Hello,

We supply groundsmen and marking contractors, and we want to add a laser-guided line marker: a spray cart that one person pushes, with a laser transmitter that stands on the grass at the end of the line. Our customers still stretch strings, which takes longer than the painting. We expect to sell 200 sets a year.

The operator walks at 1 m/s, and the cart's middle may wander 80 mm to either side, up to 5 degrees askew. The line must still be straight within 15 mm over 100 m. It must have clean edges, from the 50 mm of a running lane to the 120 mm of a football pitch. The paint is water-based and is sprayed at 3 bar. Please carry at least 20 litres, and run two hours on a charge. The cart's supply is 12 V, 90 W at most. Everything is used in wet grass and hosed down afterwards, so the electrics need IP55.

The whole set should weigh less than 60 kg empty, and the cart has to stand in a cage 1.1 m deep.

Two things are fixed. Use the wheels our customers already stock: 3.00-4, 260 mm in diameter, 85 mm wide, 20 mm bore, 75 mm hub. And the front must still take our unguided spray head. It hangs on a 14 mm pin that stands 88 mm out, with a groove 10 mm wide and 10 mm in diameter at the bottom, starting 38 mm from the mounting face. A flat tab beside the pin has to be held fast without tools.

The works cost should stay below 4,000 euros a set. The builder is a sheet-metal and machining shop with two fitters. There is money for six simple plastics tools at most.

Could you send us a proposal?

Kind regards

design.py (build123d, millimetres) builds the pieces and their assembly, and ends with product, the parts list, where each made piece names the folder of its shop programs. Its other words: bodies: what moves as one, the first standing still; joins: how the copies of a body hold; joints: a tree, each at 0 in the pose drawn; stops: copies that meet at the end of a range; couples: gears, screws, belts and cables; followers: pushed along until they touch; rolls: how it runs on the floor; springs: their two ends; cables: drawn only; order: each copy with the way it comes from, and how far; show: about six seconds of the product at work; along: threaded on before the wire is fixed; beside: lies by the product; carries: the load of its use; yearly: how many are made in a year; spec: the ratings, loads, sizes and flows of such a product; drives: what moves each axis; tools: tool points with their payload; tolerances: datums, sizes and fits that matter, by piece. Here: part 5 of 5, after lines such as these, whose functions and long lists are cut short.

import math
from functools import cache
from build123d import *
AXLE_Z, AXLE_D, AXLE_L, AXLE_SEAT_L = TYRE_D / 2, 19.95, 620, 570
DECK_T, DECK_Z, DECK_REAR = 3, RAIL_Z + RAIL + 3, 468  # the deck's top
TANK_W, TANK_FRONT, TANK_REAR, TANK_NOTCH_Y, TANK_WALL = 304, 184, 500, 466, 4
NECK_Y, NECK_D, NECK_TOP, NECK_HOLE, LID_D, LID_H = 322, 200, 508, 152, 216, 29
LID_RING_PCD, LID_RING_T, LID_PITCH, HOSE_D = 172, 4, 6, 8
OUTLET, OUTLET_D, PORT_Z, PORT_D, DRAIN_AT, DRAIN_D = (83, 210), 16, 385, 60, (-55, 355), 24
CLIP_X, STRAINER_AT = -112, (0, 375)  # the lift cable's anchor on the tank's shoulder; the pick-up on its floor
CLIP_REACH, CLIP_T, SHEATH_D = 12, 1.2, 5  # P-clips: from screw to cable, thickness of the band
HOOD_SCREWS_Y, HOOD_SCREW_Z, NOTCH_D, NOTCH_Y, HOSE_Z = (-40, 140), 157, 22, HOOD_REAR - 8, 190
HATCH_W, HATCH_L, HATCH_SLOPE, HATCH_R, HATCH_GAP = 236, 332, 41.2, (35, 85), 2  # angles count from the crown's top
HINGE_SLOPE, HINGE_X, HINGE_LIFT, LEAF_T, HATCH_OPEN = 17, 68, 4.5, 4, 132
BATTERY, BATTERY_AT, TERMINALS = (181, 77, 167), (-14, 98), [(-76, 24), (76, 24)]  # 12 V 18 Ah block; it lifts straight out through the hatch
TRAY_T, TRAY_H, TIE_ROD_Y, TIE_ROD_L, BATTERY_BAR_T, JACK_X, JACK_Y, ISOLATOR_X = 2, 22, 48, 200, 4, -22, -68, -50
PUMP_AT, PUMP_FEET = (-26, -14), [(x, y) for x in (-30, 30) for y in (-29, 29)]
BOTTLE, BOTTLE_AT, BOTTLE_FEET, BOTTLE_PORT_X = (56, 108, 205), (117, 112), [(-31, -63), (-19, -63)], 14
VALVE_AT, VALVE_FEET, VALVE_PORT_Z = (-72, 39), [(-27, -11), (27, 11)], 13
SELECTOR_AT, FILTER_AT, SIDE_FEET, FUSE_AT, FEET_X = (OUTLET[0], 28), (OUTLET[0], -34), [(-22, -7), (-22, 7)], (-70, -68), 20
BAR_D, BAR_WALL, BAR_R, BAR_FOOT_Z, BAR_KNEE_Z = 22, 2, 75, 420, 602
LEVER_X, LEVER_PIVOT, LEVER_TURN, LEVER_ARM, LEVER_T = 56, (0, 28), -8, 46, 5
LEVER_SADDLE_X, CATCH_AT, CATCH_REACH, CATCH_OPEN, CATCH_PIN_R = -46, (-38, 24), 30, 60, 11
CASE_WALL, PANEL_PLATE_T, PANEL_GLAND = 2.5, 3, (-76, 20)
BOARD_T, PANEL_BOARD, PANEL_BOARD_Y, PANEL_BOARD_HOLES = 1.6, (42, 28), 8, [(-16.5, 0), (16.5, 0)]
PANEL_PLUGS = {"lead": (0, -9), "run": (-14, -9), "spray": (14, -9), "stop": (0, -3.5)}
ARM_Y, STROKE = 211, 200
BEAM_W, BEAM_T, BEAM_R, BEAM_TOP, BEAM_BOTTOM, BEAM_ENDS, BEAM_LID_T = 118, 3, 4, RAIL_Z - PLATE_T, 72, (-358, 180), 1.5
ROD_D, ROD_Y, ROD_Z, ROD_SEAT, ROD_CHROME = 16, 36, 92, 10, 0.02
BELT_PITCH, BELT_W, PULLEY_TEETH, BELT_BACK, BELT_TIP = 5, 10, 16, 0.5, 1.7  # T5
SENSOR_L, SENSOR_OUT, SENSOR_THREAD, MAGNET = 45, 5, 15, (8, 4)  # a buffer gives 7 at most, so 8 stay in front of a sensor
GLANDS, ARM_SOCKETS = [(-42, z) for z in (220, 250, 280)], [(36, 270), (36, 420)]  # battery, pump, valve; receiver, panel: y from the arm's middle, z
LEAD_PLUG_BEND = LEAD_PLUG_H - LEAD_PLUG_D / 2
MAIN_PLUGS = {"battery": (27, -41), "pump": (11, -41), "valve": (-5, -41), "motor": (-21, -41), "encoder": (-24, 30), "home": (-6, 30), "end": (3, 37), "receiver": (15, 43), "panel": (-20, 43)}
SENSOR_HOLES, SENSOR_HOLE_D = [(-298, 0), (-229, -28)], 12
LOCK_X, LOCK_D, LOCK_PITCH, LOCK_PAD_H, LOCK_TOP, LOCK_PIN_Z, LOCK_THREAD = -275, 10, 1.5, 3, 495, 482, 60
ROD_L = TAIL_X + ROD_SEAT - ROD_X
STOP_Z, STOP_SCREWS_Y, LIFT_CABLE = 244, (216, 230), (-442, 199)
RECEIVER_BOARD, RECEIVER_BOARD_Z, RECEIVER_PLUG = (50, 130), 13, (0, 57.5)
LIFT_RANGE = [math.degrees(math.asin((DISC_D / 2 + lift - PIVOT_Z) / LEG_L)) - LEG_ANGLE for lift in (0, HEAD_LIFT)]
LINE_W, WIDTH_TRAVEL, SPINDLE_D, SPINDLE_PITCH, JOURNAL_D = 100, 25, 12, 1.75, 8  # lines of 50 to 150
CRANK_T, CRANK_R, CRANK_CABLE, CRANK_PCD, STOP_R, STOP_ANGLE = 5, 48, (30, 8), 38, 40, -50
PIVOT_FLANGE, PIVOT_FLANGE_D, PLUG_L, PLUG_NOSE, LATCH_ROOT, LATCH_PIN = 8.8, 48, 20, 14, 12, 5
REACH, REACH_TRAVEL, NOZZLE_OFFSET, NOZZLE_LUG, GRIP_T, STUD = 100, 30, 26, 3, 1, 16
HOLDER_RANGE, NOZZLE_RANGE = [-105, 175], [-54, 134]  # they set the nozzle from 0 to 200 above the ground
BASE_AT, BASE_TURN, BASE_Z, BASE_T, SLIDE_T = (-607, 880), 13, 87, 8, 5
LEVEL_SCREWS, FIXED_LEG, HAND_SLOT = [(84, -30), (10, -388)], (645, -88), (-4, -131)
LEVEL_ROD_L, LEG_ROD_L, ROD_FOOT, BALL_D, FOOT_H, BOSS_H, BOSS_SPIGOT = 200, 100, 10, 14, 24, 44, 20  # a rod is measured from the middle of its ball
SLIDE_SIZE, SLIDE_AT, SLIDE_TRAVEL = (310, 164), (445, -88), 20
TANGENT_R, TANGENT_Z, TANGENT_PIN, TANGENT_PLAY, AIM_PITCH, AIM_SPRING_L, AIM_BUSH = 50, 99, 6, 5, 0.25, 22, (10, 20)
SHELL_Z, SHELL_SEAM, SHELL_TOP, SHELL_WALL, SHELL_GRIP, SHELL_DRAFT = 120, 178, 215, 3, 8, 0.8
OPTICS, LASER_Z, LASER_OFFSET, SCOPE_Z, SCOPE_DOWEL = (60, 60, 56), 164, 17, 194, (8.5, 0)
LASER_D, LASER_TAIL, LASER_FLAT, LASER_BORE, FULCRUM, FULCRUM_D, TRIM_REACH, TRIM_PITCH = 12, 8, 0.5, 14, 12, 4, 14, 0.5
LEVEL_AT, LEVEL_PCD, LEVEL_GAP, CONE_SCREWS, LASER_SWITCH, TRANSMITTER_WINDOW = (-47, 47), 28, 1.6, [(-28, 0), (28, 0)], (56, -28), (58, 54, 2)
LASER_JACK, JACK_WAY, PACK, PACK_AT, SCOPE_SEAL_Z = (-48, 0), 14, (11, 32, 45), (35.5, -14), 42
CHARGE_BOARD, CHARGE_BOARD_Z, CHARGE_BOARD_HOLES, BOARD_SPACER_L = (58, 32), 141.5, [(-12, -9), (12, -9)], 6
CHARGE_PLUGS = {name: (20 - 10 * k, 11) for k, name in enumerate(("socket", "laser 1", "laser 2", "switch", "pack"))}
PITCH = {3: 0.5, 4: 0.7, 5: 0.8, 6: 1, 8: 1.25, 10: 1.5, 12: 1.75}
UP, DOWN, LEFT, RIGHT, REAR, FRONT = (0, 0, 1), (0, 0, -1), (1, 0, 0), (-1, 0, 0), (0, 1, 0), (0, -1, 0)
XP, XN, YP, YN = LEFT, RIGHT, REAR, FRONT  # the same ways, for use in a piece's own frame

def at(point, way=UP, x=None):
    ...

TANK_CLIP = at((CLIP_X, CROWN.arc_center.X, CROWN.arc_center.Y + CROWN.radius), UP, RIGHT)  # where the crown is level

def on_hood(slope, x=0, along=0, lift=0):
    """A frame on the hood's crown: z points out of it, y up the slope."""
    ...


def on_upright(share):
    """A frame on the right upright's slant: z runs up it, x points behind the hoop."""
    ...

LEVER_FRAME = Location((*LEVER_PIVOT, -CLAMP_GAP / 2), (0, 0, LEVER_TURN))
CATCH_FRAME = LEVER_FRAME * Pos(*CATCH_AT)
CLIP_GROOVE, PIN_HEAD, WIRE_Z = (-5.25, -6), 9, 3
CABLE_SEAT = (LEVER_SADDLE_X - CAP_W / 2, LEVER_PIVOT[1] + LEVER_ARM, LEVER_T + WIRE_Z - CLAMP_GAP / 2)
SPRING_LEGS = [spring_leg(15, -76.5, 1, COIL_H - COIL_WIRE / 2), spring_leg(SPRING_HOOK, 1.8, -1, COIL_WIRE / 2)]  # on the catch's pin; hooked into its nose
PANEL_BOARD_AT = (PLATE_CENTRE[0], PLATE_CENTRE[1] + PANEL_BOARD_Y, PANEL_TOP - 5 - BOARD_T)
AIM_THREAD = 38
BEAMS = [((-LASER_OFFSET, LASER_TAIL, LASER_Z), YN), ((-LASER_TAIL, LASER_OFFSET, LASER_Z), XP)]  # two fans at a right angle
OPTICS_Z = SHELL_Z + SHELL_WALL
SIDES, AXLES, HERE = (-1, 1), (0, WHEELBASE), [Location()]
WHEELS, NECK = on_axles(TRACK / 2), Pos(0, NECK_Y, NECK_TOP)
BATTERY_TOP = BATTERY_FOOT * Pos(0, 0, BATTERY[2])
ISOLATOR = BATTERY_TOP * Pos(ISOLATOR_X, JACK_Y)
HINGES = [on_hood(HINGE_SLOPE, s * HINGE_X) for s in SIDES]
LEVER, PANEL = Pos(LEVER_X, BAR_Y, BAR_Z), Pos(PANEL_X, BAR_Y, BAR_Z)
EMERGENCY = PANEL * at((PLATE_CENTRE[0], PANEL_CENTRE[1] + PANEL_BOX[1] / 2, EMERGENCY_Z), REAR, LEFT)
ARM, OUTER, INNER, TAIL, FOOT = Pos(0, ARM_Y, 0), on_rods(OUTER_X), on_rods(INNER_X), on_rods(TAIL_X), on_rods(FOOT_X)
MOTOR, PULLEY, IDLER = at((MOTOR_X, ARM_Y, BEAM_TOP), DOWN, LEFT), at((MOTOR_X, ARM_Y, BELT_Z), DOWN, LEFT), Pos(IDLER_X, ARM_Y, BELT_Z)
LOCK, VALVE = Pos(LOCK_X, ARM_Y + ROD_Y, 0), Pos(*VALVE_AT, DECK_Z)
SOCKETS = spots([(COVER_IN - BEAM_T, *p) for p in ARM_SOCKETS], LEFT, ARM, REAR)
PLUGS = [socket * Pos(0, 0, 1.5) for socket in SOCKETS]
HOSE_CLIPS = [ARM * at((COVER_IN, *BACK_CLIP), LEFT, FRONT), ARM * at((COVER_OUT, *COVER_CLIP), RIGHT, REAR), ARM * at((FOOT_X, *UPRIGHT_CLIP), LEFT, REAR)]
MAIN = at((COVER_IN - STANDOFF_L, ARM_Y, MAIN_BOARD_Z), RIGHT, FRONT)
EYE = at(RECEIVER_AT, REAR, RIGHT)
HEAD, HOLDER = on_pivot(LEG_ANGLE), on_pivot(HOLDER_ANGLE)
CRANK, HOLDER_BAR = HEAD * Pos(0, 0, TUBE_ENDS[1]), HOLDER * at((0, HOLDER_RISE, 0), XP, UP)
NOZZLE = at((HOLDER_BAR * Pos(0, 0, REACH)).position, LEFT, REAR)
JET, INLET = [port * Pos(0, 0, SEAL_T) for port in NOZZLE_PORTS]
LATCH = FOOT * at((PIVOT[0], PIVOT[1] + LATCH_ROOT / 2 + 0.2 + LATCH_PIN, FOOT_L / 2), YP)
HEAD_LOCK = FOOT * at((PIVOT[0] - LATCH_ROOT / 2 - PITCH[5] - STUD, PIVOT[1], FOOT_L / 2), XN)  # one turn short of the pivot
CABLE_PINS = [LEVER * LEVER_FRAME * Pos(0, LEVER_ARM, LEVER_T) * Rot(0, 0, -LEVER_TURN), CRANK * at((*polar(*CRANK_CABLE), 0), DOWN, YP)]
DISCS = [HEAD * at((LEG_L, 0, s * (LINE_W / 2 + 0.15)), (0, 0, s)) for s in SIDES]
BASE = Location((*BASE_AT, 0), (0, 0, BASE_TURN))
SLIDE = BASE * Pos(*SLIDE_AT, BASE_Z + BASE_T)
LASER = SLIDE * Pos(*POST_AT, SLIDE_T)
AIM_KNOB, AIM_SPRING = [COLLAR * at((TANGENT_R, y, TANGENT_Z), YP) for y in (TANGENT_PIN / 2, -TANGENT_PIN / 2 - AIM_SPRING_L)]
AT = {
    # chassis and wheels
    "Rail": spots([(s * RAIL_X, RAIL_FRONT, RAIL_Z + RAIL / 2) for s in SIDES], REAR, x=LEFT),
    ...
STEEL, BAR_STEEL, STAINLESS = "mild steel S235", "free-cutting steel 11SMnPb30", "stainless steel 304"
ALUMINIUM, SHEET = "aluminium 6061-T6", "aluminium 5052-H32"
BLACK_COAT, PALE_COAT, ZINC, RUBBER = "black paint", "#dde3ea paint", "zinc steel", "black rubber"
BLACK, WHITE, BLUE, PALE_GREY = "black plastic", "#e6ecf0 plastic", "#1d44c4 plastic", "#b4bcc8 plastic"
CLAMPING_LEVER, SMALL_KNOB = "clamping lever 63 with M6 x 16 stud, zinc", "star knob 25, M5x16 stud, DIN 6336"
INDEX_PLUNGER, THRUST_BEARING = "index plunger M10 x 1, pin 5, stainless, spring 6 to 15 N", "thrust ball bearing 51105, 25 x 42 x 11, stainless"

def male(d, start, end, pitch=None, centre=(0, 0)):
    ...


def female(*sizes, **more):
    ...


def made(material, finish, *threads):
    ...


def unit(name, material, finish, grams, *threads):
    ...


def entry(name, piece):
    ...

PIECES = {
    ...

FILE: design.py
    "Slide knob": unit("star knob 32, M6x12 stud, DIN 6336", "PA6", BLACK, 14, male(6, 0, -12)),
    "Post": made(ALUMINIUM, "black anodised aluminium"),
    "Turntable": made(ALUMINIUM, "black anodised aluminium"),
    "Lower shell": made("ABS", PALE_GREY),
    "Upper shell": made("ABS", PALE_GREY),
    "Shell gasket": made("foam", RUBBER),
    "Telescope": unit("aiming telescope 6.5 x 20, right-angle eyepiece, dowelled foot", "aluminium", "black paint", 210, female(5, OPTICS_Z + OPTICS[2] - 7, OPTICS_Z + OPTICS[2] + 3)),
    "Post screw": "ISO10642 M5x16",
    "Turn lever": unit(CLAMPING_LEVER, "zinc", "black paint", 68, male(6, 0, -STUD)),
    "Aiming knob": unit("fine adjusting screw M8 x 0.25 x 38, stainless, with extension and knurled knob 32", "stainless steel", "black paint", 90, male(8, 0, AIM_THREAD, AIM_PITCH)),
    "Aiming collar": made(ALUMINIUM, "black anodised aluminium"),
    "Aiming bush": unit("threaded bush M8 x 0.25, 10 x 20, brass", "brass", "brass", 4.8, female(8, 0, AIM_BUSH[1], AIM_PITCH)),
    "Thrust ring": unit(THRUST_BEARING, "stainless steel", STAINLESS, 35),
    "Thrust race": unit(THRUST_BEARING, "stainless steel", STAINLESS, 24),
    "Disc spring": unit("disc spring 20 x 10.2 x 0.5, DIN 2093 C, stainless", "stainless spring steel 301", STAINLESS, 0.9) | {"flexible": True},
    "Aiming spring": made("stainless steel 304", STAINLESS),
    "Spring plug": "ISO4026 M8x8",
    "Tangent pin": unit("hardened dowel pin 6 m6 x 24, steel, ISO 8734", "hardened steel", "steel", 5.3),
    "Table screw": unit("shoulder screw 10 x 10, M8, ISO 7379, 12.9", "steel", "blackened steel", 20, male(8, 0, -13)),
    "Scope seal": "ORING 24x2",
    "Pack tie": unit("cable tie 3.6 x 300, nylon, 180 N", "PA6", BLACK, 1.4) | {"flexible": True},
    "Optics block": made(ALUMINIUM, "aluminium"),
    "Optics screw": "ISO4762 M5x20",
    "Laser module": unit("line laser module 12 x 45 with flat, class 2, 635 nm, fan of 10 degrees, 0.4 mrad wide, 2 mW mean, chopped at 10 kHz, 3-5 V 45 mA, with driver", "brass", "brass", 24),
    "Laser screw": "ISO4026 M4x8",
    "Trim screw": unit("fine set screw M4 x 0.5 x 8, flat point, stainless", "stainless steel", STAINLESS, 0.6, male(4, 0, -8, TRIM_PITCH)),
    "Fulcrum pin": "ISO2338 4x24",
    "Scope dowel": "ISO2338 3x10",
    "Scope screw": "ISO4762 M5x35",
    "Laser battery": unit("NiMH battery pack 3.6 V 0.7 Ah with resettable fuse", "PVC", "green plastic", 38),
    "Laser socket": unit("sealed charging socket for a 3.5 x 1.35 plug, M8 bush, with potted leads, 15 V 1 A, IP67", "PA6", BLACK, 2, male(8, 0, -8, 0.75)),
    "Laser socket nut": unit("thin panel nut M8x0.75, hexagon 10, 2 thick, brass", "brass", "nickel", 0.6, female(8, 0, 2, 0.75)),
    "Charge board": made("FR4", "green plastic"),
    "Board spacer": unit("spacer 3.2 x 6 x 6, nylon", "PA6", WHITE, 0.15),
    "Charge board screw": "ISO7380 M3x12",
    "Shell vent": unit("snap-in membrane vent 16, EPDM, IP67", "rubber EPDM", "dark grey rubber", 2),
    "Shell screw": "TAPPING 2.9x13",
    "Scope cone": made("PA12", BLACK),
    "Cone screw": "TAPPING 2.9x9.5",
    "Circular level": unit("circular level 20, 8 minutes, flange 35 with three holes", "acrylic", "clear", 7),
    "Level seal": "ORING 20x2",
    "Level trim": "TAPPING 2.9x9.5",
    "Laser switch": unit("sealed latching push switch, 30 V 1 A, M8 x 1 bush, grooved for a panel O-ring, IP67", "PA6", BLACK, 4, male(8, -3, 5.5, 1)),
    "Switch seal": "ORING 8x1.5",
    "Switch nut": "ISO4035 M8x1",
    "Window cowl": made("PA12", PALE_GREY),
    "Cowl chin": made("PA12", PALE_GREY),
    "Transmitter window": made("acrylic", "#1a1418 plastic"),
}


def copies(*names):
    """A piece's name stands for all of its copies."""
    return [copy for name in names for copy in ([f"{name}-{k + 1}" for k in range(len(AT[name]))] if name in AT else [name])]


def place_of(copy):
    name, number = copy.rsplit("-", 1)
    return AT[name][int(number) - 1]


def xyz(vector):
    return [round(v, 4) + 0.0 for v in vector]


def point(frame, *local):
    return xyz((frame * Pos(*local or (0, 0, 0))).position)


def way_of(frame, local=UP):
    return xyz((frame * Pos(*local)).position - frame.position)


def joined(how, *pairs):
    """Copies pair off in their order; a single copy takes all of the others."""
    result = []
    for first, second in pairs:
        a, b = copies(first), copies(second)
        result += [[copy, b[k * len(b) // len(a)], how] for k, copy in enumerate(a)]
    return result


def joint(name, kind, on, moves, frame, travel=None, axis=UP, **more):
    return {"name": name, "type": kind, "on": on, "moves": moves, "at": point(frame), "axis": way_of(frame, axis)} | ({"range": travel} if travel else {}) | more


def stop(name, value, first, second):
    return {"joint": name, "at": value, "between": [first, second]}


def put(*names, way=None, travel=0, **more):
    return [{"put": copies(*names)} | ({"from": list(way), "travel": travel} if way else {}) | more]


def fit(*names, travel=40, way=UP):
    """Each copy goes in along its own axis; those that share an axis's direction go in one step."""
    steps = []
    for name in names:
        lots = {}
        for copy in copies(name):
            lots.setdefault(tuple(way_of(place_of(copy), way)), []).append(copy)
        steps += [{"put": lot, "from": list(direction), "travel": travel} for direction, lot in lots.items()]
    return steps


def group(name, steps, **how):
    return [{"group": name, "steps": steps}, *put("@" + name, **how)]


SHOW_RUN = 600
WHEEL_NAMES = ["right front wheel", "left front wheel", "right rear wheel", "left rear wheel"]
LEVER_RATIO = -LEVER_ARM / CRANK_CABLE[0]  # degrees of lift to one of the lever
LEVER_RANGE = [a / LEVER_RATIO for a in LIFT_RANGE[::-1]]
WIDTH_TURNS = 360 * WIDTH_TRAVEL / SPINDLE_PITCH
AIM_TURNS, AIM_RANGE = 360 * TANGENT_PLAY / AIM_PITCH, math.degrees(math.asin(TANGENT_PLAY / TANGENT_R))
LEVEL_RANGE = [360 / PITCH[10] * gap for gap in (BASE_Z + BASE_T + BOSS_H - (ROD_FOOT + LEVEL_ROD_L - 14 - 8.4), BASE_Z + BASE_T - BOSS_SPIGOT - FOOT_H)]
SLIDE_RANGE = [-SLIDE_TRAVEL + 0.1, SLIDE_TRAVEL - 0.1]
PULLEY_FEED = BELT_PITCH * PULLEY_TEETH / 360  # mm a degree
RECEIVER_PIECES = ["Receiver case", "Receiver gland", "Receiver gland nut", "Receiver board", "Receiver board screw", "Receiver lid", "Receiver window", "Band filter", "Sun shield", "Receiver screw", "Receiver bracket", "Case screw",
                   "Receiver gasket", "Bracket screw", "Bracket nut"]

BODIES = {
    "frame": copies("Deck"),
    **{name: [f"{piece}-{k + 1}" for piece in ("Wheel rim", "Tyre", "Tyre valve")] for k, name in enumerate(WHEEL_NAMES)},
    "carriage": copies("Guide rod", "Tail block", "Tail screw", "Belt clamp", "Clamp screw", "Foot block", "Foot screw", "Hinge bush", "Index plunger", "Sensor magnet", "Stop pin",
                       "Upright", "Upright screw", "Cable stop", "Stop screw", "Stop nut", "Adjuster nut", "Cable adjuster", "Hose clip-3", "Clip nut-3", "Clip screw-4", *RECEIVER_PIECES),
    "head latch": copies("Plunger pin"),
    "drive pulley": copies("Motor shaft", "Drive pulley", "Pulley screw"),
    "idler": copies("Idler"),
    "head": copies("Cross tube", "Head pivot", "Lift crank", "Crank screw", "End plug", "Tube screw", "Tube collar", "Collar screw", "Cable pin-2", "Pin clip-2", "Wire screw-2"),
    "head lock": copies("Lock knob"),
    "width spindle": copies("Width spindle"),
    "outer leg": copies("Right hand nut", "Disc leg-1", "Leg screw-1", "Leg screw-2", "Disc screw-1", "Disc nut-1"),
    "inner leg": copies("Left hand nut", "Disc leg-2", "Leg screw-3", "Leg screw-4", "Disc screw-2", "Disc nut-2"),
    "outer disc": ["Guide disc-1", "Disc hub-1", *copies("Hub screw")[:3]],
    "inner disc": ["Guide disc-2", "Disc hub-2", *copies("Hub screw")[3:]],
    "holder": copies("Holder block", "Holder knob"),
    "holder bar": copies("Holder bar", "Bar washer", "Bar screw", "Bar pin", "Tilt pad", "Friction washer", "Nozzle knob"),
    "nozzle": copies("Nozzle block", "Nozzle body", "Nozzle cap", "Nozzle inlet", "Nozzle seal"),
    "lever": copies("Lift lever", "Cable pin-1", "Pin clip-1", "Wire screw-1"),
    "catch": copies("Lift catch"),
    "lock": copies("Lock spindle", "Lock pad", "T-handle", "Handle pin"),
    "hatch": copies("Hatch", "Hatch grip", "Strap leaf", "Strap screw", "Strap nut"),
    "lid": copies("Tank lid"),
    "laser base": copies("Base plate", "Level boss", "Boss nut", "Leg rod", "Leg nut", "Slide screw", "Slide knob"),
    **{f"level screw {k}": [f"{piece}-{k}" for piece in ("Level rod", "Handwheel", "Handwheel nut")] for k in (1, 2)},
    **{f"foot {k}": [f"Base foot-{k}"] for k in (1, 2, 3)},
    "laser slide": copies("Slide plate", "Post", "Post screw"),
    "laser collar": copies("Aiming collar", "Turn lever", "Spring plug", "Aiming spring", "Aiming bush", "Thrust ring"),
    "aiming knob": copies("Aiming knob"),
    "transmitter": copies("Turntable", "Tangent pin", "Table screw", "Thrust race", "Disc spring", "Laser socket", "Laser socket nut", "Pack tie", "Scope seal",
                          "Lower shell", "Upper shell", "Shell vent", "Telescope", "Scope dowel", "Scope screw", "Optics block", "Optics screw", "Laser module", "Laser screw", "Trim screw", "Fulcrum pin",
                          "Laser battery", "Charge board", "Board spacer", "Charge board screw", "Shell screw", "Scope cone", "Cone screw", "Circular level", "Level seal", "Level trim",
                          "Shell gasket", "Laser switch", "Switch seal", "Switch nut", "Window cowl", "Cowl chin", "Transmitter window"),
}

# Screws in or through ABS, ASA or acrylic go in dry, the hood's with a nylon patch: thread locker cracks these plastics.
# Silicone grease in the transmitter's seam and in the laps of the arm's cover, sealant round the two-wire gland and heat-shrink on the socket's tags are not drawn
JOINS = [
    *joined("weld", ("Rail", "Deck"), ("Rail", "Front plate"), ("Hanger", "Rail"), ("Socket", "Rail"), ("Socket boss", "Socket"), ("Battery tray", "Deck"), ("Horn", "Handlebar"), ("Cover cheek", "Cover wrap"),
            ("Axle lug", "Axle sleeve"), *[(f"Axle lug-{k + 1}", f"Rail-{k % 2 + 1}") for k in range(4)]),
    *joined("press", ("Rail plug", "Rail"), ("Port plug", "Tank"), ("Drain plug", "Tank"), ("Hood nut", "Deck"), ("Grip", "Horn"), ("Catch pin", "Lever bracket"),
            ("Beam nut", "Beam"), ("Back nut", "Beam"), ("Cover nut", "Back plate"), ("Standoff", "Back plate"), ("Tangent pin", "Turntable"),
            ("Panel insert", "Panel case"), ("Wiper", "Outer block"), ("Handle pin", "Lock spindle"), ("Hinge bush", "Foot block"), ("Stop pin", "Foot block"), ("Bar pin", "Holder bar"),
            ("Terminal boot", "Battery"), ("Socket cap", "Charge socket"), ("Clip nut-1", "Back plate"), ("Clip nut-2", "Cover wrap"), ("Clip nut-3", "Upright"),
            *[(f"Block dowel-{k + 1}", ("Outer block", "Inner block")[k // 2]) for k in range(4)],
            ("Aiming bush", "Aiming collar"), ("Fulcrum pin", "Optics block"), ("Scope dowel", "Optics block"), ("Shell vent", "Lower shell")),
    *joined("overmould", ("Tank nut", "Tank"), ("Clip insert", "Tank")),
    *joined("glue", ("Hatch ledge", "Hood"), ("Hatch grip", "Hatch"), ("Slot seal", "Cover wrap"), ("Foam strip", "Cover wrap"), ("Corner seal", "Beam"), ("Lamp lens", "Panel plate"), ("Lock pad", "Lock spindle"),
            ("Receiver window", "Receiver lid"), ("Band filter", "Receiver lid"), ("Hood seal", "Hood"), ("Sensor magnet-1", "Foot block"), ("Sensor magnet-2", "Tail block"),
            ("Scope cone", "Upper shell"), ("Window cowl", "Upper shell"), ("Cowl chin", "Lower shell"), ("Transmitter window", "Window cowl")),
    *joined("rests", ("Foot strainer", "Tank")),
    *joined("tie", ("Cable tie", "Handlebar"), ("Pack tie", "Optics block"), ("Pack tie", "Laser battery"), ("Battery strap", "Battery")),
    *joined("clamp", ("Bar cap", "Handlebar")),
]

JOINTS = [
    *[joint(name, "hinge", "frame", name, at(wheel.position, LEFT)) for name, wheel in zip(WHEEL_NAMES, WHEELS)],
    joint("track", "slide", "frame", "carriage", FOOT, [0, STROKE], DOWN),
    joint("drive pulley", "hinge", "frame", "drive pulley", Pos(PULLEY.position)),
    joint("idler", "hinge", "frame", "idler", IDLER),
    joint("catch", "hinge", "frame", "catch", LEVER * CATCH_FRAME, [-CATCH_OPEN, 0]),
    joint("lever", "hinge", "frame", "lever", LEVER * LEVER_FRAME, LEVER_RANGE, after={"catch": -CATCH_OPEN}, holds_by=["Lift catch-1", "Lift lever-1"]),
    # on level ground the discs end the range; the crank's slot lets them sink 10 degrees more into a hollow
    joint("lift", "hinge", "carriage", "head", HEAD, LIFT_RANGE),
    joint("head lock", "screw", "carriage", "head lock", HEAD_LOCK, [-360, 18 * 360], pitch=PITCH[5], comes_out=True),
    joint("head latch", "slide", "carriage", "head latch", LATCH, [0, LATCH_PIN], holds_by=["Plunger pin-1", "Index plunger-1"]),
    joint("width", "hinge", "head", "width spindle", HEAD, [-WIDTH_TURNS, WIDTH_TURNS]),
    joint("outer leg", "slide", "head", "outer leg", HEAD, [-WIDTH_TRAVEL, WIDTH_TRAVEL]),
    joint("inner leg", "slide", "head", "inner leg", HEAD, [-WIDTH_TRAVEL, WIDTH_TRAVEL]),
    *[joint(f"{side} disc", "hinge", f"{side} leg", f"{side} disc", at(disc.position, LEFT)) for side, disc in zip(("outer", "inner"), DISCS)],
    joint("nozzle height", "hinge", "head", "holder", HOLDER, HOLDER_RANGE, holds_by=["Holder knob-1", "Cross tube-1"]),
    joint("nozzle reach", "slide", "holder", "holder bar", HOLDER_BAR, [-REACH_TRAVEL, REACH_TRAVEL], holds_by=["Holder knob-2", "Holder bar-1"]),
    joint("nozzle tilt", "hinge", "holder bar", "nozzle", NOZZLE, NOZZLE_RANGE, holds_by=["Friction washer-1", "Nozzle block-1"]),
    joint("transport lock", "screw", "frame", "lock", LOCK * Pos(0, 0, BEAM_TOP), [-360, 34 * 360], pitch=LOCK_PITCH, comes_out=True),
    joint("hatch", "hinge", "frame", "hatch", on_hood(HINGE_SLOPE, lift=HINGE_LIFT), [0, HATCH_OPEN], XN, holds_by="hand"),
    joint("tank lid", "screw", "frame", "lid", NECK, [0, 960], pitch=LID_PITCH, comes_out=True),
    # nothing joins the transmitter to the cart: it stands on the ground, and the cart rolls away along its beam
    joint("distance", "slide", "frame", "laser base", Pos(*BASE_AT, 0), [0, SHOW_RUN], REAR, loose=True),
    joint("laser slide", "slide", "laser base", "laser slide", SLIDE, SLIDE_RANGE, XP, holds_by=["Slide knob-1", "Slide plate-1"]),
    joint("laser aim", "hinge", "laser slide", "laser collar", LASER, holds_by=["Turn lever-1", "Post-1"]),
    joint("aiming knob", "screw", "laser collar", "aiming knob", AIM_KNOB, [-AIM_TURNS, 126 * 360], pitch=AIM_PITCH, comes_out=True),  # 5 mrad a turn: 7 degrees of the knob are 10 mm at 100 m
    joint("fine aim", "hinge", "laser collar", "transmitter", LASER, [-AIM_RANGE, AIM_RANGE]),
    *[joint(f"level {k}", "screw", "laser base", f"level screw {k}", BASE * Pos(*spot, BASE_Z + BASE_T + BOSS_H - 8), LEVEL_RANGE, pitch=PITCH[10]) for k, spot in enumerate(LEVEL_SCREWS, 1)],
    *[joint(f"foot {k}", "ball", body, f"foot {k}", foot * Pos(0, 0, ROD_FOOT), [-10, 10], slack=True)
      for k, (body, foot) in enumerate(zip(("level screw 1", "level screw 2", "laser base"), AT["Base foot"]), 1)],
]

STOPS = [
    stop("track", 0, "Foot block-1", "Buffer-1"), stop("track", STROKE, "Tail block-1", "Buffer-2"),
    stop("lift", LIFT_RANGE[1], "Lift crank-1", "Stop pin-1"),
    stop("head lock", -360, "Lock knob-1", "Head pivot-1"),
    *[stop("catch", end, "Lift catch-1", "Catch pin-1") for end in (-CATCH_OPEN, 0)],
    stop("nozzle reach", -REACH_TRAVEL, "Bar pin-1", "Holder block-1"), stop("nozzle reach", REACH_TRAVEL, "Bar washer-1", "Holder block-1"),
    stop("transport lock", -360, "Lock pad-1", "Guide rod-2"),
    stop("hatch", 0, "Hatch-1", "Hatch ledge-1"),
    *[stop("laser slide", end, "Slide plate-1", "Slide screw-1") for end in SLIDE_RANGE],
    *[stop(f"level {k}", end, f"{nut}-{k}", f"Level boss-{k}") for k in (1, 2) for end, nut in zip(LEVEL_RANGE, ("Handwheel nut", "Level rod"))],
]

COUPLES = [
    {"follows": "drive pulley", "drive": "track", "ratio": 1 / PULLEY_FEED, "between": ["Drive pulley-1", "Tail block-1"], "belt": "Belt-1"},
    {"follows": "idler", "drive": "drive pulley", "between": ["Idler-1", "Drive pulley-1"], "belt": "Belt-1"},
    # the wire only pulls, and its ratio is only nearly constant over the lever's swing
    {"follows": "lift", "drive": "lever", "ratio": LEVER_RATIO, "cable": True},
    {"follows": "outer leg", "drive": "width", "ratio": -SPINDLE_PITCH / 360, "between": ["Right hand nut-1", "Width spindle-1"]},
    {"follows": "inner leg", "drive": "width", "ratio": SPINDLE_PITCH / 360, "between": ["Left hand nut-1", "Width spindle-1"], "left": True},
]

SPRINGS = [
    {"copy": "Catch spring-1", **{end: [body, point(AT["Catch spring"][0], *leg[1])] for end, body, leg in zip(("from", "to"), ("frame", "catch"), SPRING_LEGS)}},
    {"copy": "Aiming spring-1", "from": ["laser collar", point(AIM_SPRING)], "to": ["transmitter", point(AIM_SPRING, 0, 0, AIM_SPRING_L)]},
]


def cable(d, finish, *corners, radius=0):
    """Straight runs and round bends. A corner is a point of the frame, (body, point) or (body, point, its own radius)."""
    bodies, points, radii = zip(*[(*c, radius)[:3] if isinstance(c[0], str) else ("frame", c, radius) for c in corners])
    points = [Vector(*p) for p in points]
    legs = [b - a for a, b in zip(points, points[1:])]
    through = [[bodies[0], points[0], legs[0]]]
    for k, (a, b) in enumerate(zip(legs, legs[1:]), 1):
        room = min(a.length / (2 if k > 1 else 1.05), b.length / (2 if k < len(legs) - 1 else 1.05))
        reach = min(room, (radii[k] or 4 * d) * math.tan(math.radians(a.get_angle(b) / 2)))
        for leg, sign in ((a, -1), (b, 1)):
            spot = points[k] + leg.normalized() * sign * reach
            if (spot - through[-1][1]).length > 0.2:
                through.append([bodies[k], spot, leg])
    through.append([bodies[-1], points[-1], legs[-1]])
    return {"d": d, "finish": finish, "through": [[body, xyz(p), xyz(leg.normalized())] for body, p, leg in through]}


def on(body, frame, *points):
    return [(body, point(frame, *p)) for p in points]


def main_plug(name, rise, shift=0):
    """The way from a plug of the main board out into the housing."""
    x, y = MAIN_PLUGS[name]
    return [point(MAIN, x + shift, y, z) for z in (BOARD_T + (10 if y < 0 else 5), rise)]  # power plugs stand 10 high, signal plugs 5


def through_clip(clip, d, *along):
    return [point(clip, CLIP_REACH, y, d / 2 + CLIP_T) for y in along]


def from_plug(plug, reach):
    return [point(plug, x, 0, LEAD_PLUG_BEND) for x in (19, reach)]


def twin(name, *corners):
    """Both leads from a plug of the charge board to a part of the transmitter."""
    x, y = CHARGE_PLUGS[name]
    way = [(-x, OPTICS[1] / 2 + BOARD_SPACER_L + z, CHARGE_BOARD_Z + y) for z in (BOARD_T + 5, 22)] + list(corners)
    return [cable(1.2, finish, *on("transmitter", LASER * Pos(s, s, s), *way)) for s, finish in ((0.7, RED), (-0.7, RUBBER))]


def down_the_upright(side):
    return [point(on_upright(share), BAR_D / 2 + 2.6, side * 2.6, 0) for share in (0.72, 0.02)]


RED, PORT_LEVEL, PUMP_LEVEL, FLOOR_LEVEL, LEAD_Y = "red rubber", DECK_Z + 40, DECK_Z + 36, DECK_Z + TANK_WALL + 7, ARM_Y + GLANDS[0][0]
PUMP_X, HOSE_UP = PUMP_AT[0] + 54, [through_clip(clip, HOSE_D, 0)[0] for clip in HOSE_CLIPS]
PLUS, MINUS = [point(BATTERY_TOP, *terminal, 8) for terminal in TERMINALS]
FUSE_IN, FUSE_OUT = [(FUSE_AT[0] + s * 13, FUSE_AT[1], DECK_Z + 20) for s in SIDES]
SOCKET_TAGS = [point(BATTERY_TOP, JACK_X + s * 2, JACK_Y, BATTERY_BAR_T - 13) for s in SIDES]
PANEL_CARD = PANEL * Pos(PANEL_BOARD_AT)
LIFT_SHEATH = [point(LEVER * Pos(CABLE_SEAT), 6, 0, 0), (-70, 763, 975), (-205, 705, 930), *down_the_upright(-1), (-92, 492, 545), *through_clip(TANK_CLIP, SHEATH_D, -75, 60),
               (-182, 92, 490), (-362, -20, 443),  # the clip holds the sheath fast; this free bow takes the stroke
               ("carriage", (-425, 113, 352)), ("carriage", (*LIFT_CABLE, 325)), ("carriage", (*LIFT_CABLE, STOP_Z + 17))]

# One rail of 12 V: battery (18 Ah), 10 A fuse, main switch under the hatch, main board. It draws 7.5 A at most: 5 A for the arm, 2 A for the pump and 0.4 A for the valve.
# The charge socket (5.5 x 2.1) lies between fuse and switch. A regulator on the main board makes 5 V (0.1 A) for the processor, encoder, receiver and panel.
# Gear motor: H-bridge with a 5 A limit, on J4; its encoder: J5; the sensors at both ends of the stroke (12 V): J6 and J10.
# Receiver: J7; panel's two switches, three lamps and emergency button: J8. Each of these two has a fixed lead with an M12 plug, which goes into a socket on the housing's back.
# The 12 V for H-bridge, pump and valve passes a 16 A relay on the main board. Its coil is fed through the emergency button's break contact, on the last two of the panel lead's eight poles; the processor has no part in it.
# The processor only reads the 12 V behind the relay: once that has failed, it keeps arm and spray off until their switches have been turned off and on again.
# The transmitter has its own 3.6 V pack, fused inside, which feeds both laser modules (90 mA) through its latching switch.
# Its socket is smaller (3.5 x 1.35), so the cart's charger does not fit; the charge board lets 70 mA through from any supply of 9 to 15 V.
CABLES = [
    # paint: tank or bottle, selector, filter, pump, valve, nozzle; none of it enters the arm's housing
    cable(HOSE_D, RUBBER, (0, STRAINER_AT[1] - 22, FLOOR_LEVEL), (0, 305, FLOOR_LEVEL), (OUTLET[0], 255, OUTLET[1]), (OUTLET[0], TANK_FRONT + 17, OUTLET[1])),
    cable(HOSE_D, RUBBER, (OUTLET[0], TANK_FRONT - 7, PORT_LEVEL), (SELECTOR_AT[0], SELECTOR_AT[1] + 20, PORT_LEVEL)),
    cable(HOSE_D, RUBBER, *[(BOTTLE_AT[0] + BOTTLE_PORT_X, y, PORT_LEVEL) for y in (62, SELECTOR_AT[1])], (SELECTOR_AT[0] + 8, SELECTOR_AT[1], PORT_LEVEL), radius=24),
    cable(HOSE_D, RUBBER, (SELECTOR_AT[0], SELECTOR_AT[1] - 20, PORT_LEVEL), (FILTER_AT[0], FILTER_AT[1] + 18, PORT_LEVEL)),
    cable(HOSE_D, RUBBER, (FILTER_AT[0], FILTER_AT[1] - 18, PORT_LEVEL), (FILTER_AT[0], -85, PORT_LEVEL), (PUMP_X, -85, PUMP_LEVEL), (PUMP_X, PUMP_AT[1] - 27, PUMP_LEVEL), radius=25),
    cable(HOSE_D, RUBBER, (PUMP_X, PUMP_AT[1] + 27, PUMP_LEVEL), (PUMP_X, 54, PUMP_LEVEL), (PUMP_X, VALVE_AT[1], 272), point(VALVE, 50, 0, 102), *[point(VALVE, x, 0, VALVE_PORT_Z) for x in (50, 18)], radius=24),
    cable(HOSE_D, RUBBER, *[point(VALVE, x, 0, VALVE_PORT_Z) for x in (-18, -58)], (-130, 144, HOSE_Z), (*HOSE_UP[0][:2], HOSE_Z), (*HOSE_UP[0][:2], 300), (-172, 292, 392), (-380, 285, 430), (*HOSE_UP[1][:2], 373),
          # between the clips on the cover and on the upright the hose hangs in a free loop of 310, which takes the stroke; the arch of 500 after it leans forward, and takes the lift and the nozzle's setting
          (*HOSE_UP[1][:2], 198), ("carriage", (*HOSE_UP[2][:2], 198)), ("carriage", (*HOSE_UP[2][:2], 335), 100), ("carriage", (-410, 264, 420), 36),
          ("carriage", (-505, 138, 480), 200), ("carriage", (-560, 160, 440), 200), ("nozzle", point(INLET, 0, 0, 106), 100), ("nozzle", point(INLET, 0, 0, 40)), radius=26),
    # lift: the sheath, and the wire in it
    cable(SHEATH_D, RUBBER, *LIFT_SHEATH, radius=70),
    cable(1.6, "steel", ("lever", point(CABLE_PINS[0], 7, 0, WIRE_Z)), point(LEVER * Pos(CABLE_SEAT), 14, 0, 0), *LIFT_SHEATH[1:-1], ("carriage", (*LIFT_CABLE, STOP_Z - 14)),
          ("head", point(CABLE_PINS[1], -7, 0, WIRE_Z)), radius=70),
    # supply
    cable(3, RED, PLUS, (*PLUS[:2], 372), (-120, PLUS[1], 372), (-120, 100, 262), (-104, FUSE_AT[1], 226), (-104, *FUSE_IN[1:]), FUSE_IN),
    cable(3, RED, FUSE_OUT, (-40, *FUSE_OUT[1:]), (-40, FUSE_AT[1], 232), *[point(ISOLATOR, 0, 0, z) for z in (-56, -27)]),

    cable(3, RED, *[point(ISOLATOR, -9.5, 0, z) for z in (-27, -46)], (-114, 30, 294), (-114, 150, 221.6), (-135, LEAD_Y, 221.6), (-222, LEAD_Y, 221.6), *main_plug("battery", 20, 2.5)[::-1]),
    cable(3, RUBBER, MINUS, (*MINUS[:2], 372), (MINUS[0], 160, 372), (MINUS[0], 160, 218.4), (-100, 160, 218.4), (-135, LEAD_Y, 218.4), (-226, LEAD_Y, 218.4), *main_plug("battery", 24, -2.5)[::-1]),
    cable(2, RED, SOCKET_TAGS[0], (*SOCKET_TAGS[0][:2], 300), (-34, -63, 236), (-34, -63, 194), (FUSE_OUT[0], -63, 194)),
    cable(2, RUBBER, SOCKET_TAGS[1], (*SOCKET_TAGS[1][:2], 318), (50, 36, 318), (50, 50, 362), (MINUS[0] - 2.6, MINUS[1], 362), (MINUS[0] - 2.6, *MINUS[1:])),
    # loads and sensors
    cable(5, RUBBER, *main_plug("pump", 32), (-240, LEAD_Y, 250), (-127, LEAD_Y, 250), (-127, PUMP_AT[1], 246), (-127, PUMP_AT[1], PUMP_LEVEL), (PUMP_AT[0] - 70, PUMP_AT[1], PUMP_LEVEL)),
    cable(4, RUBBER, *main_plug("valve", 44), (-251, LEAD_Y, 280), (-134, LEAD_Y, 280), (-134, VALVE_AT[1], 268), point(VALVE, 0, 0, 98), point(VALVE, 0, 0, 62)),
    cable(4, RUBBER, *main_plug("motor", 30), (-238, 219.5, 278), (-238, 219.5, 260)),
    cable(3, RUBBER, *main_plug("encoder", 38), (-246, 219.5, 280), (-246, 219.5, 260)),
    *[cable(3, RUBBER, *main_plug(name, 30), *way, point(ARM, *spot, 190), point(ARM, *spot, sensor.position.Z), point(sensor, 0, 0, SENSOR_L))
      for name, way, spot, sensor in zip(("home", "end"), ([(-298, ARM_Y, 330)], [(-272, 184, 350), (-272, 184, 230)]), SENSOR_HOLES, AT["Home sensor"])],
    *[cable(4, RUBBER, *main_plug(name, 26), point(socket, 0, 0, -34), point(socket, 0, 0, -13)) for name, socket in zip(("receiver", "panel"), SOCKETS)],
    # the receiver's lead arches freely from its plug to the carriage
    cable(5, RUBBER, *from_plug(PLUGS[0], 72), (-205, 319, 455), ("carriage", (-337, 312, 455)), *on("carriage", EYE, (0, 120, 14), (0, 73, 14), (*RECEIVER_PLUG, 16)), radius=55),
    cable(5, "grey rubber", *[point(PANEL_CARD, *PANEL_PLUGS["lead"], z) for z in (0, -14)], *[point(PANEL, PANEL_GLAND[0], y, PANEL_GLAND[1]) for y in (-56, -135)], (-222, 560, 935), (-222, 646, 880), *down_the_upright(1),
          (-146, 496, 540), (-164, 470, 445), *from_plug(PLUGS[1], 150)[::-1], radius=30),
    *[cable(1.2, RUBBER, point(switch, s * 4, 0, -18), point(switch, s * 4, 0, -26 - 2 * s), point(PANEL_CARD, x + s, y, -22 - 2 * s), point(PANEL_CARD, x + s, y, 0))
      for switch, (x, y) in zip(AT["Panel switch"], (PANEL_PLUGS["run"], PANEL_PLUGS["spray"])) for s in SIDES],
    *[cable(1.2, RED, point(EMERGENCY, s * 3, 0, -24), point(EMERGENCY, s * 3, 0, -29.5), point(PANEL_CARD, PANEL_PLUGS["stop"][0] + s * 3, PANEL_PLUGS["stop"][1], 0)) for s in SIDES],
    # transmitter
    *twin("socket", (LASER_JACK[0], 52, 150), (*LASER_JACK, 150), (*LASER_JACK, SHELL_Z + 13)),
    *twin("laser 1", (-LASER_OFFSET, 52, LASER_Z), BEAMS[0][0]),
    *twin("laser 2", (-44, 62, LASER_Z), (-44, LASER_OFFSET, LASER_Z), BEAMS[1][0]),
    *twin("switch", (LASER_SWITCH[0], 58, 137), (*LASER_SWITCH, 137), (*LASER_SWITCH, SHELL_TOP - 19)),
    *twin("pack", (50, 50, 143), (50, PACK_AT[1], 143), (50, PACK_AT[1], 178), (*PACK_AT, 178), (*PACK_AT, OPTICS_Z + PACK[2])),
]

ARM_STEPS = [
    *put("Beam"), *fit("Sensor grommet", "Beam nut", "Back nut", travel=30), *fit("Lock nut", way=DOWN, travel=80), *fit("Lock clip", travel=10),
    *put("Gear motor", "Motor shaft", way=UP, travel=40), *fit("Motor screw", "Drive pulley"), *fit("Pulley screw", travel=12),
    *fit("Idler bolt", travel=45), *put("Idler post", way=DOWN, travel=70), *put("Idler", "Idler bearings", way=DOWN, travel=70), *fit("Idler nut"),
    *put("Belt", in_place="wound"),
    *group("outer guide", [*put("Outer block"), *fit("Ball bush-1", "Ball bush-2", "Keeper screw-1", "Keeper screw-2", "Buffer-1", "Block dowel-1", "Block dowel-2", travel=50),
                           *fit("Wiper", "Home sensor-1", way=DOWN, travel=50), *fit("Sensor nut-1")], way=DOWN, travel=80),
    *group("inner guide", [*put("Inner block"), *fit("Ball bush-3", "Ball bush-4", "Keeper screw-3", "Keeper screw-4", "Buffer-2", "Block dowel-3", "Block dowel-4", travel=50),
                           *fit("Home sensor-2", way=DOWN, travel=50), *fit("Sensor nut-2")], way=DOWN, travel=80),
    *fit("Guide rod", way=DOWN, travel=ROD_L + 10), *fit(*copies("Block screw")[:4]),  # the blocks sit on their dowels, and are drawn tight with the rods in
    *group("tail", [*put("Tail block"), *fit("Sensor magnet-2", way=DOWN)], path=[[ROD_SEAT + 1, 0, 0], [0, 0, -80]]), *fit("Tail screw"),
    *put("Belt clamp", path=[[0, -4, 0], [-25, 0, 0], [0, 0, -80]]), *fit("Clamp screw", "Key plug", travel=18),
    *put("End block", way=DOWN, travel=80), *fit(*copies("Block screw")[4:]),
    *put("Beam lid", way=DOWN, travel=20), *put("String lug", way=DOWN, travel=20), *fit("Lid screw", "Lug screw"),
    *group("back", [*put("Back plate"), *fit("Cover nut", "Arm gland", "Gland nut", "Clip nut-1", "Hose clip-1", "Clip screw-2"), *fit("Standoff", way=DOWN)], way=UP, travel=150),
    *fit("Back screw", travel=320), *put("Corner seal", way=LEFT, travel=20), *fit("Receiver socket", "Panel socket", way=DOWN, travel=12), *fit("Socket nut", "Receiver plug", "Panel plug", "Main board", "Main board screw"),
    *group("cover", [*put("Cover wrap"), *put("Cover cheek-1", way=FRONT, travel=20), *put("Cover cheek-2", way=REAR, travel=20), *put("Slot seal", way=(1, 0, -1), travel=40),
                     *fit("Lock grommet", "Foam strip", "Clip nut-2", "Hose clip-2", "Clip screw-3")], way=UP, travel=400),
    *fit("Cover screw"),
    *group("lock", [*put("Lock spindle"), *fit("Lock pad", way=DOWN), *fit("T-handle", "Handle pin")], way=UP, travel=360),
    *group("foot", [*put("Foot block"), *fit("Hinge bush", "Stop pin"), *fit("Sensor magnet-1", way=DOWN)], way=RIGHT, travel=30), *fit("Foot screw", travel=60),
    *group("upright", [*put("Upright"), *fit("Clip nut-3", "Hose clip-3", "Clip screw-4")], way=RIGHT, travel=70), *fit("Upright screw"),
    *put("Cable stop", way=RIGHT, travel=20), *fit("Stop screw", "Stop nut", "Adjuster nut", "Cable adjuster"),
    *group("receiver", [*put("Receiver case"), *fit("Receiver gland"), *fit("Receiver gland nut", travel=10), *fit("Receiver board", "Receiver board screw", "Receiver gasket"),
                        *group("receiver lid", [*put("Receiver lid"), *fit("Band filter", way=DOWN), *fit("Receiver window")], way=REAR, travel=20), *fit("Sun shield"),
                        *fit("Receiver screw", travel=60), *fit("Receiver bracket", way=DOWN), *fit("Case screw")], way=REAR, travel=30),
    *fit("Bracket screw", "Bracket nut"),
]

HEAD_STEPS = [
    *put("Cross tube"), *fit("Holder block", way=DOWN, travel=170), *fit("Width spindle", travel=280), *fit("Right hand nut", "Left hand nut", travel=130),
    *fit("End plug", way=DOWN), *fit("Tube collar"),
    *group("pivot", [*put("Head pivot"), *fit("Lift crank", way=DOWN), *fit("Crank screw", "Cable pin-2", "Wire screw-2"), *fit("Pin clip-2", way=XN, travel=8)], way=LEFT, travel=45), *fit("Tube screw", "Collar screw"),
    *[step for k, out in ((1, RIGHT), (2, LEFT)) for step in group(f"leg {k}", [
        *put(f"Guide disc-{k}"), *fit(f"Disc hub-{k}", *copies("Hub screw")[3 * k - 3:3 * k]), *put(f"Disc leg-{k}", way=out, travel=20), *fit(f"Disc screw-{k}", f"Disc nut-{k}")], way=way_of(HEAD, XP), travel=60)],
    *fit("Leg screw", travel=20), *fit("Holder bar", way=DOWN, travel=140), *fit("Bar washer", "Bar screw", "Bar pin", travel=20), *fit("Tilt pad", travel=10), *fit("Friction washer", way=DOWN, travel=10),
    *group("nozzle", [*put("Nozzle block"), *fit("Nozzle seal"), *put("Nozzle body", "Nozzle cap", way=DOWN, travel=20), *fit("Nozzle inlet")], way=REAR, travel=40), *fit("Holder knob", "Nozzle knob", travel=20),
]

TRANSMITTER_STEPS = [
    *put("Base plate"), *fit("Level boss", "Boss nut"), *[step for k in (1, 2) for step in put(f"Level rod-{k}", f"Base foot-{k}", way=DOWN, travel=130)],
    *group("leg", [*put("Leg rod", "Base foot-3"), *fit("Leg nut-1", way=DOWN)], way=DOWN, travel=30), *fit("Leg nut-2"), *fit("Handwheel nut", way=DOWN, travel=30), *fit("Handwheel"),
    *group("slide", [*put("Slide plate"), *fit("Post", "Post screw")], way=UP, travel=20), *fit("Slide screw", "Slide knob"),
    *group("transmitter", [
        *put("Turntable"), *fit("Tangent pin", way=DOWN),
        *group("lower shell", [*put("Lower shell"), *fit("Laser socket", "Laser socket nut", "Shell vent", travel=20), *fit("Cowl chin", way=YN)], way=UP, travel=20),
        *group("optics", [*put("Optics block"), *fit("Fulcrum pin", "Scope dowel", "Telescope", "Scope screw", "Laser module", "Trim screw", "Laser screw", "Board spacer", "Charge board", "Charge board screw")],
               way=UP, travel=80), *fit("Optics screw"), *fit("Laser battery", travel=70), *put("Pack tie", in_place="tied"), *fit("Shell gasket"),
        *group("upper shell", [*put("Upper shell"), *fit("Switch seal", "Laser switch", way=DOWN, travel=50), *fit("Switch nut", "Level seal", "Circular level", "Level trim", "Scope cone", "Scope seal"), *fit("Cone screw", travel=60),
                               *fit("Window cowl", way=YN, travel=60), *fit("Transmitter window")], way=UP, travel=140), *fit("Shell screw", travel=60),
        *put("Thrust ring", "Thrust race", way=DOWN, travel=20), *group("collar", [*put("Aiming collar"), *fit("Aiming bush")], way=DOWN, travel=40), *fit("Disc spring", way=DOWN, travel=50),
        *fit("Table screw", travel=70), *fit("Aiming spring", way=DOWN), *fit("Spring plug", "Aiming knob")], way=UP, travel=50),
    *fit("Turn lever"),
]

ORDER = [
    *put("Rail"), *put("Axle sleeve", way=DOWN, travel=30), *fit("Axle lug", "Deck", "Socket", "Socket boss", "Battery tray", "Front plate"), *fit("Hanger", way=DOWN),
    *fit("Rail plug"), *fit("Hood nut", travel=8),
    *fit("Mount pin", "Mount nut", "Clamp plate", "Mount bolt", "Blanking bolt", "Mount lever"),
    *group("arm", ARM_STEPS, path=[[0, 0, -6], [-700, 0, 0]]), *fit("Arm bolt"),
    *group("tank", [*put("Tank"), *fit("Tank nut", "Clip insert", way=DOWN), *fit("Tank outlet", "Port plug", "Drain plug", travel=60), *put("Outlet nut", path=[[0, 60, 0], [-OUTLET[0], 70, 0], [0, 0, 330]]),
                    *fit("Lid ring", "Ring screw", "Cable clip", "Clip screw-1")], way=UP, travel=400),
    *fit("Tank washer", "Tank screw"), *put("Foot strainer", path=[[0, 0, 80], [0, NECK_Y - STRAINER_AT[1], 0], [0, 0, 300]]),
    *fit("Water bottle", *copies("Deck screw")[:2]), *fit("Pump", "Selector valve", "Line filter", "Spray valve", "Fuse holder", *copies("Deck screw")[2:], "Tie rod"), *fit("Deck nut", travel=10),
    *fit("Tie rod nut-1", "Tie rod nut-2", travel=210), *fit("Tie rod nut-3", "Tie rod nut-4", travel=15),
    *group("battery", [*put("Battery"), *put("Battery strap", in_place="tied"), *fit("Terminal boot")], way=UP, travel=210),
    *group("battery bar", [*put("Battery bar"), *fit("Main switch", way=DOWN), *fit("Main switch nut", "Charge socket", "Jack nut", "Socket cap")], way=UP, travel=60), *fit("Wing nut"),
    *group("hood", [*put("Hood"), *put("Hatch ledge", way=way_of(on_hood(HATCH_SLOPE), DOWN), travel=30), *group("hatch", [*put("Hatch"), *fit("Hatch grip", way=DOWN)], way=way_of(on_hood(HATCH_SLOPE)), travel=60),
                    *put("Fixed leaf", "Strap leaf", way=way_of(HINGES[0]), travel=20), *fit("Hinge screw", "Hinge nut", "Strap screw", "Strap nut", travel=20), *put("Hood seal", way=REAR, travel=20)], way=UP, travel=330),
    *fit("Hood screw", travel=20), *fit("Tank lid"),
    *fit("Axle", travel=AXLE_L), *fit("Axle spacer", travel=190),
    *[step for k, wheel in enumerate(WHEELS, 1) for step in put(*[f"{piece}-{k}" for piece in ("Wheel rim", "Tyre", "Wheel bearings", "Tyre valve")], way=way_of(wheel), travel=110)],
    *fit("Axle washer", "Axle nut"),
    *group("handlebar", [*put("Handlebar"), *fit("Horn"), *put("Grip-1", along="Horn-1"), *put("Grip-2", along="Horn-2"),
                         *group("lever", [*put("Lever bracket"), *fit("Catch pin", "Lift lever", "Cable pin-1", "Wire screw-1"), *fit("Pin clip-1", way=XN, travel=8),
                                          *fit("Lift catch", "Catch spring", "Lever screw", "Catch screw")], way=DOWN, travel=40),
                         *group("panel", [*put("Panel case"), *fit("Panel insert", "Panel gland"), *fit("Panel gland nut", travel=10), *fit("Emergency ring", "Emergency button"), *fit("Emergency nut", travel=30), *fit("Panel board", "Panel board screw", "Panel gasket"),
                                          *group("panel plate", [*put("Panel plate"), *fit("Panel switch", way=DOWN), *fit("Toggle nut", "Lamp lens")], way=UP, travel=30), *fit("Panel screw")], path=[[60, 0, 0], [0, 0, -12], [0, -60, 0]]),
                         *fit("Bar cap", way=DOWN), *fit("Cap screw")], way=UP, travel=100),
    *fit("Socket knob"), *put("Cable tie", in_place="tied"),
    *group("head", HEAD_STEPS, way=RIGHT, travel=80), *put("Index plunger", "Plunger pin", way=UP, travel=20), *fit("Lock knob", travel=20),
    *group("laser", TRANSMITTER_STEPS, way=UP, travel=100),
]

product = {
    "name": "Laser-guided line marker",
    "yearly": 200,
    "pieces": {name: entry(name, piece) for name, piece in PIECES.items()},
    "bodies": BODIES,
    "joins": JOINS,
    "joints": JOINTS,
    "stops": STOPS,
    "couples": COUPLES,
    "followers": [{"joint": "fine aim", "between": ["Tangent pin-1", "Aiming knob-1"], "toward": 1}],
    "springs": SPRINGS,
    "drives": [{"joint": "track", "by": ["Gear motor-1", "Motor shaft-1"], "rated": 47, "peak": 52, "speed": 700}],  # 0.6 N m and 530 rpm on the 25.5 mm pulley; the peak is set by the 5 A limit
    "tools": [{"on": "Nozzle cap-1", "at": point(JET, 0, 0, 34), "payload_kg": 0}],
    "rolls": {"along": list(FRONT), "wheels": [[name, f"Tyre-{k + 1}"] for k, name in enumerate(WHEEL_NAMES)]},
    "beside": copies("Base foot"),  # the whole transmitter stands beside the cart, on these
    "cables": CABLES,
    "order": ORDER,
    "show": [
        {"move": {"catch": -CATCH_OPEN}, "seconds": 0.4},
        {"move": {"lever": LEVER_RANGE[1]}, "seconds": 0.8},
        {"move": {"track": STROKE}, "seconds": 1},
        {"move": {"track": 90}, "seconds": 0.6},
        {"move": {"roll": SHOW_RUN / 2, "distance": SHOW_RUN / 2, "track": 130, "outer disc": 245, "inner disc": 245}, "seconds": 1, "steady": True},
        {"move": {"roll": SHOW_RUN, "distance": SHOW_RUN, "track": 60, "outer disc": 490, "inner disc": 490}, "seconds": 1, "steady": True},
        {"move": {"lever": 0, "track": 0}, "seconds": 0.9},
        {"move": {"catch": 0}, "seconds": 0.3},
    ],
    # the dowel holes are reamed through beam and block with the rods in, the beam's are then opened to their slip fit, and the three stay a marked set
    "tolerances": {"together": [["Beam", "Outer block"], ["Beam", "Inner block"]]},
    "carries": [{"on": ["Tank-1"], "newtons": 300}],  # 25 L of paint
    "spec": {"grams": 48500,
             "volts": 12, "watts": 90, "ip": 55,
             "flows": [{"of": "water", "bar": 3, "in": point(INLET, 0, 0, 36), "out": point(JET, 0, 0, 33), "bore": 1}]},
}
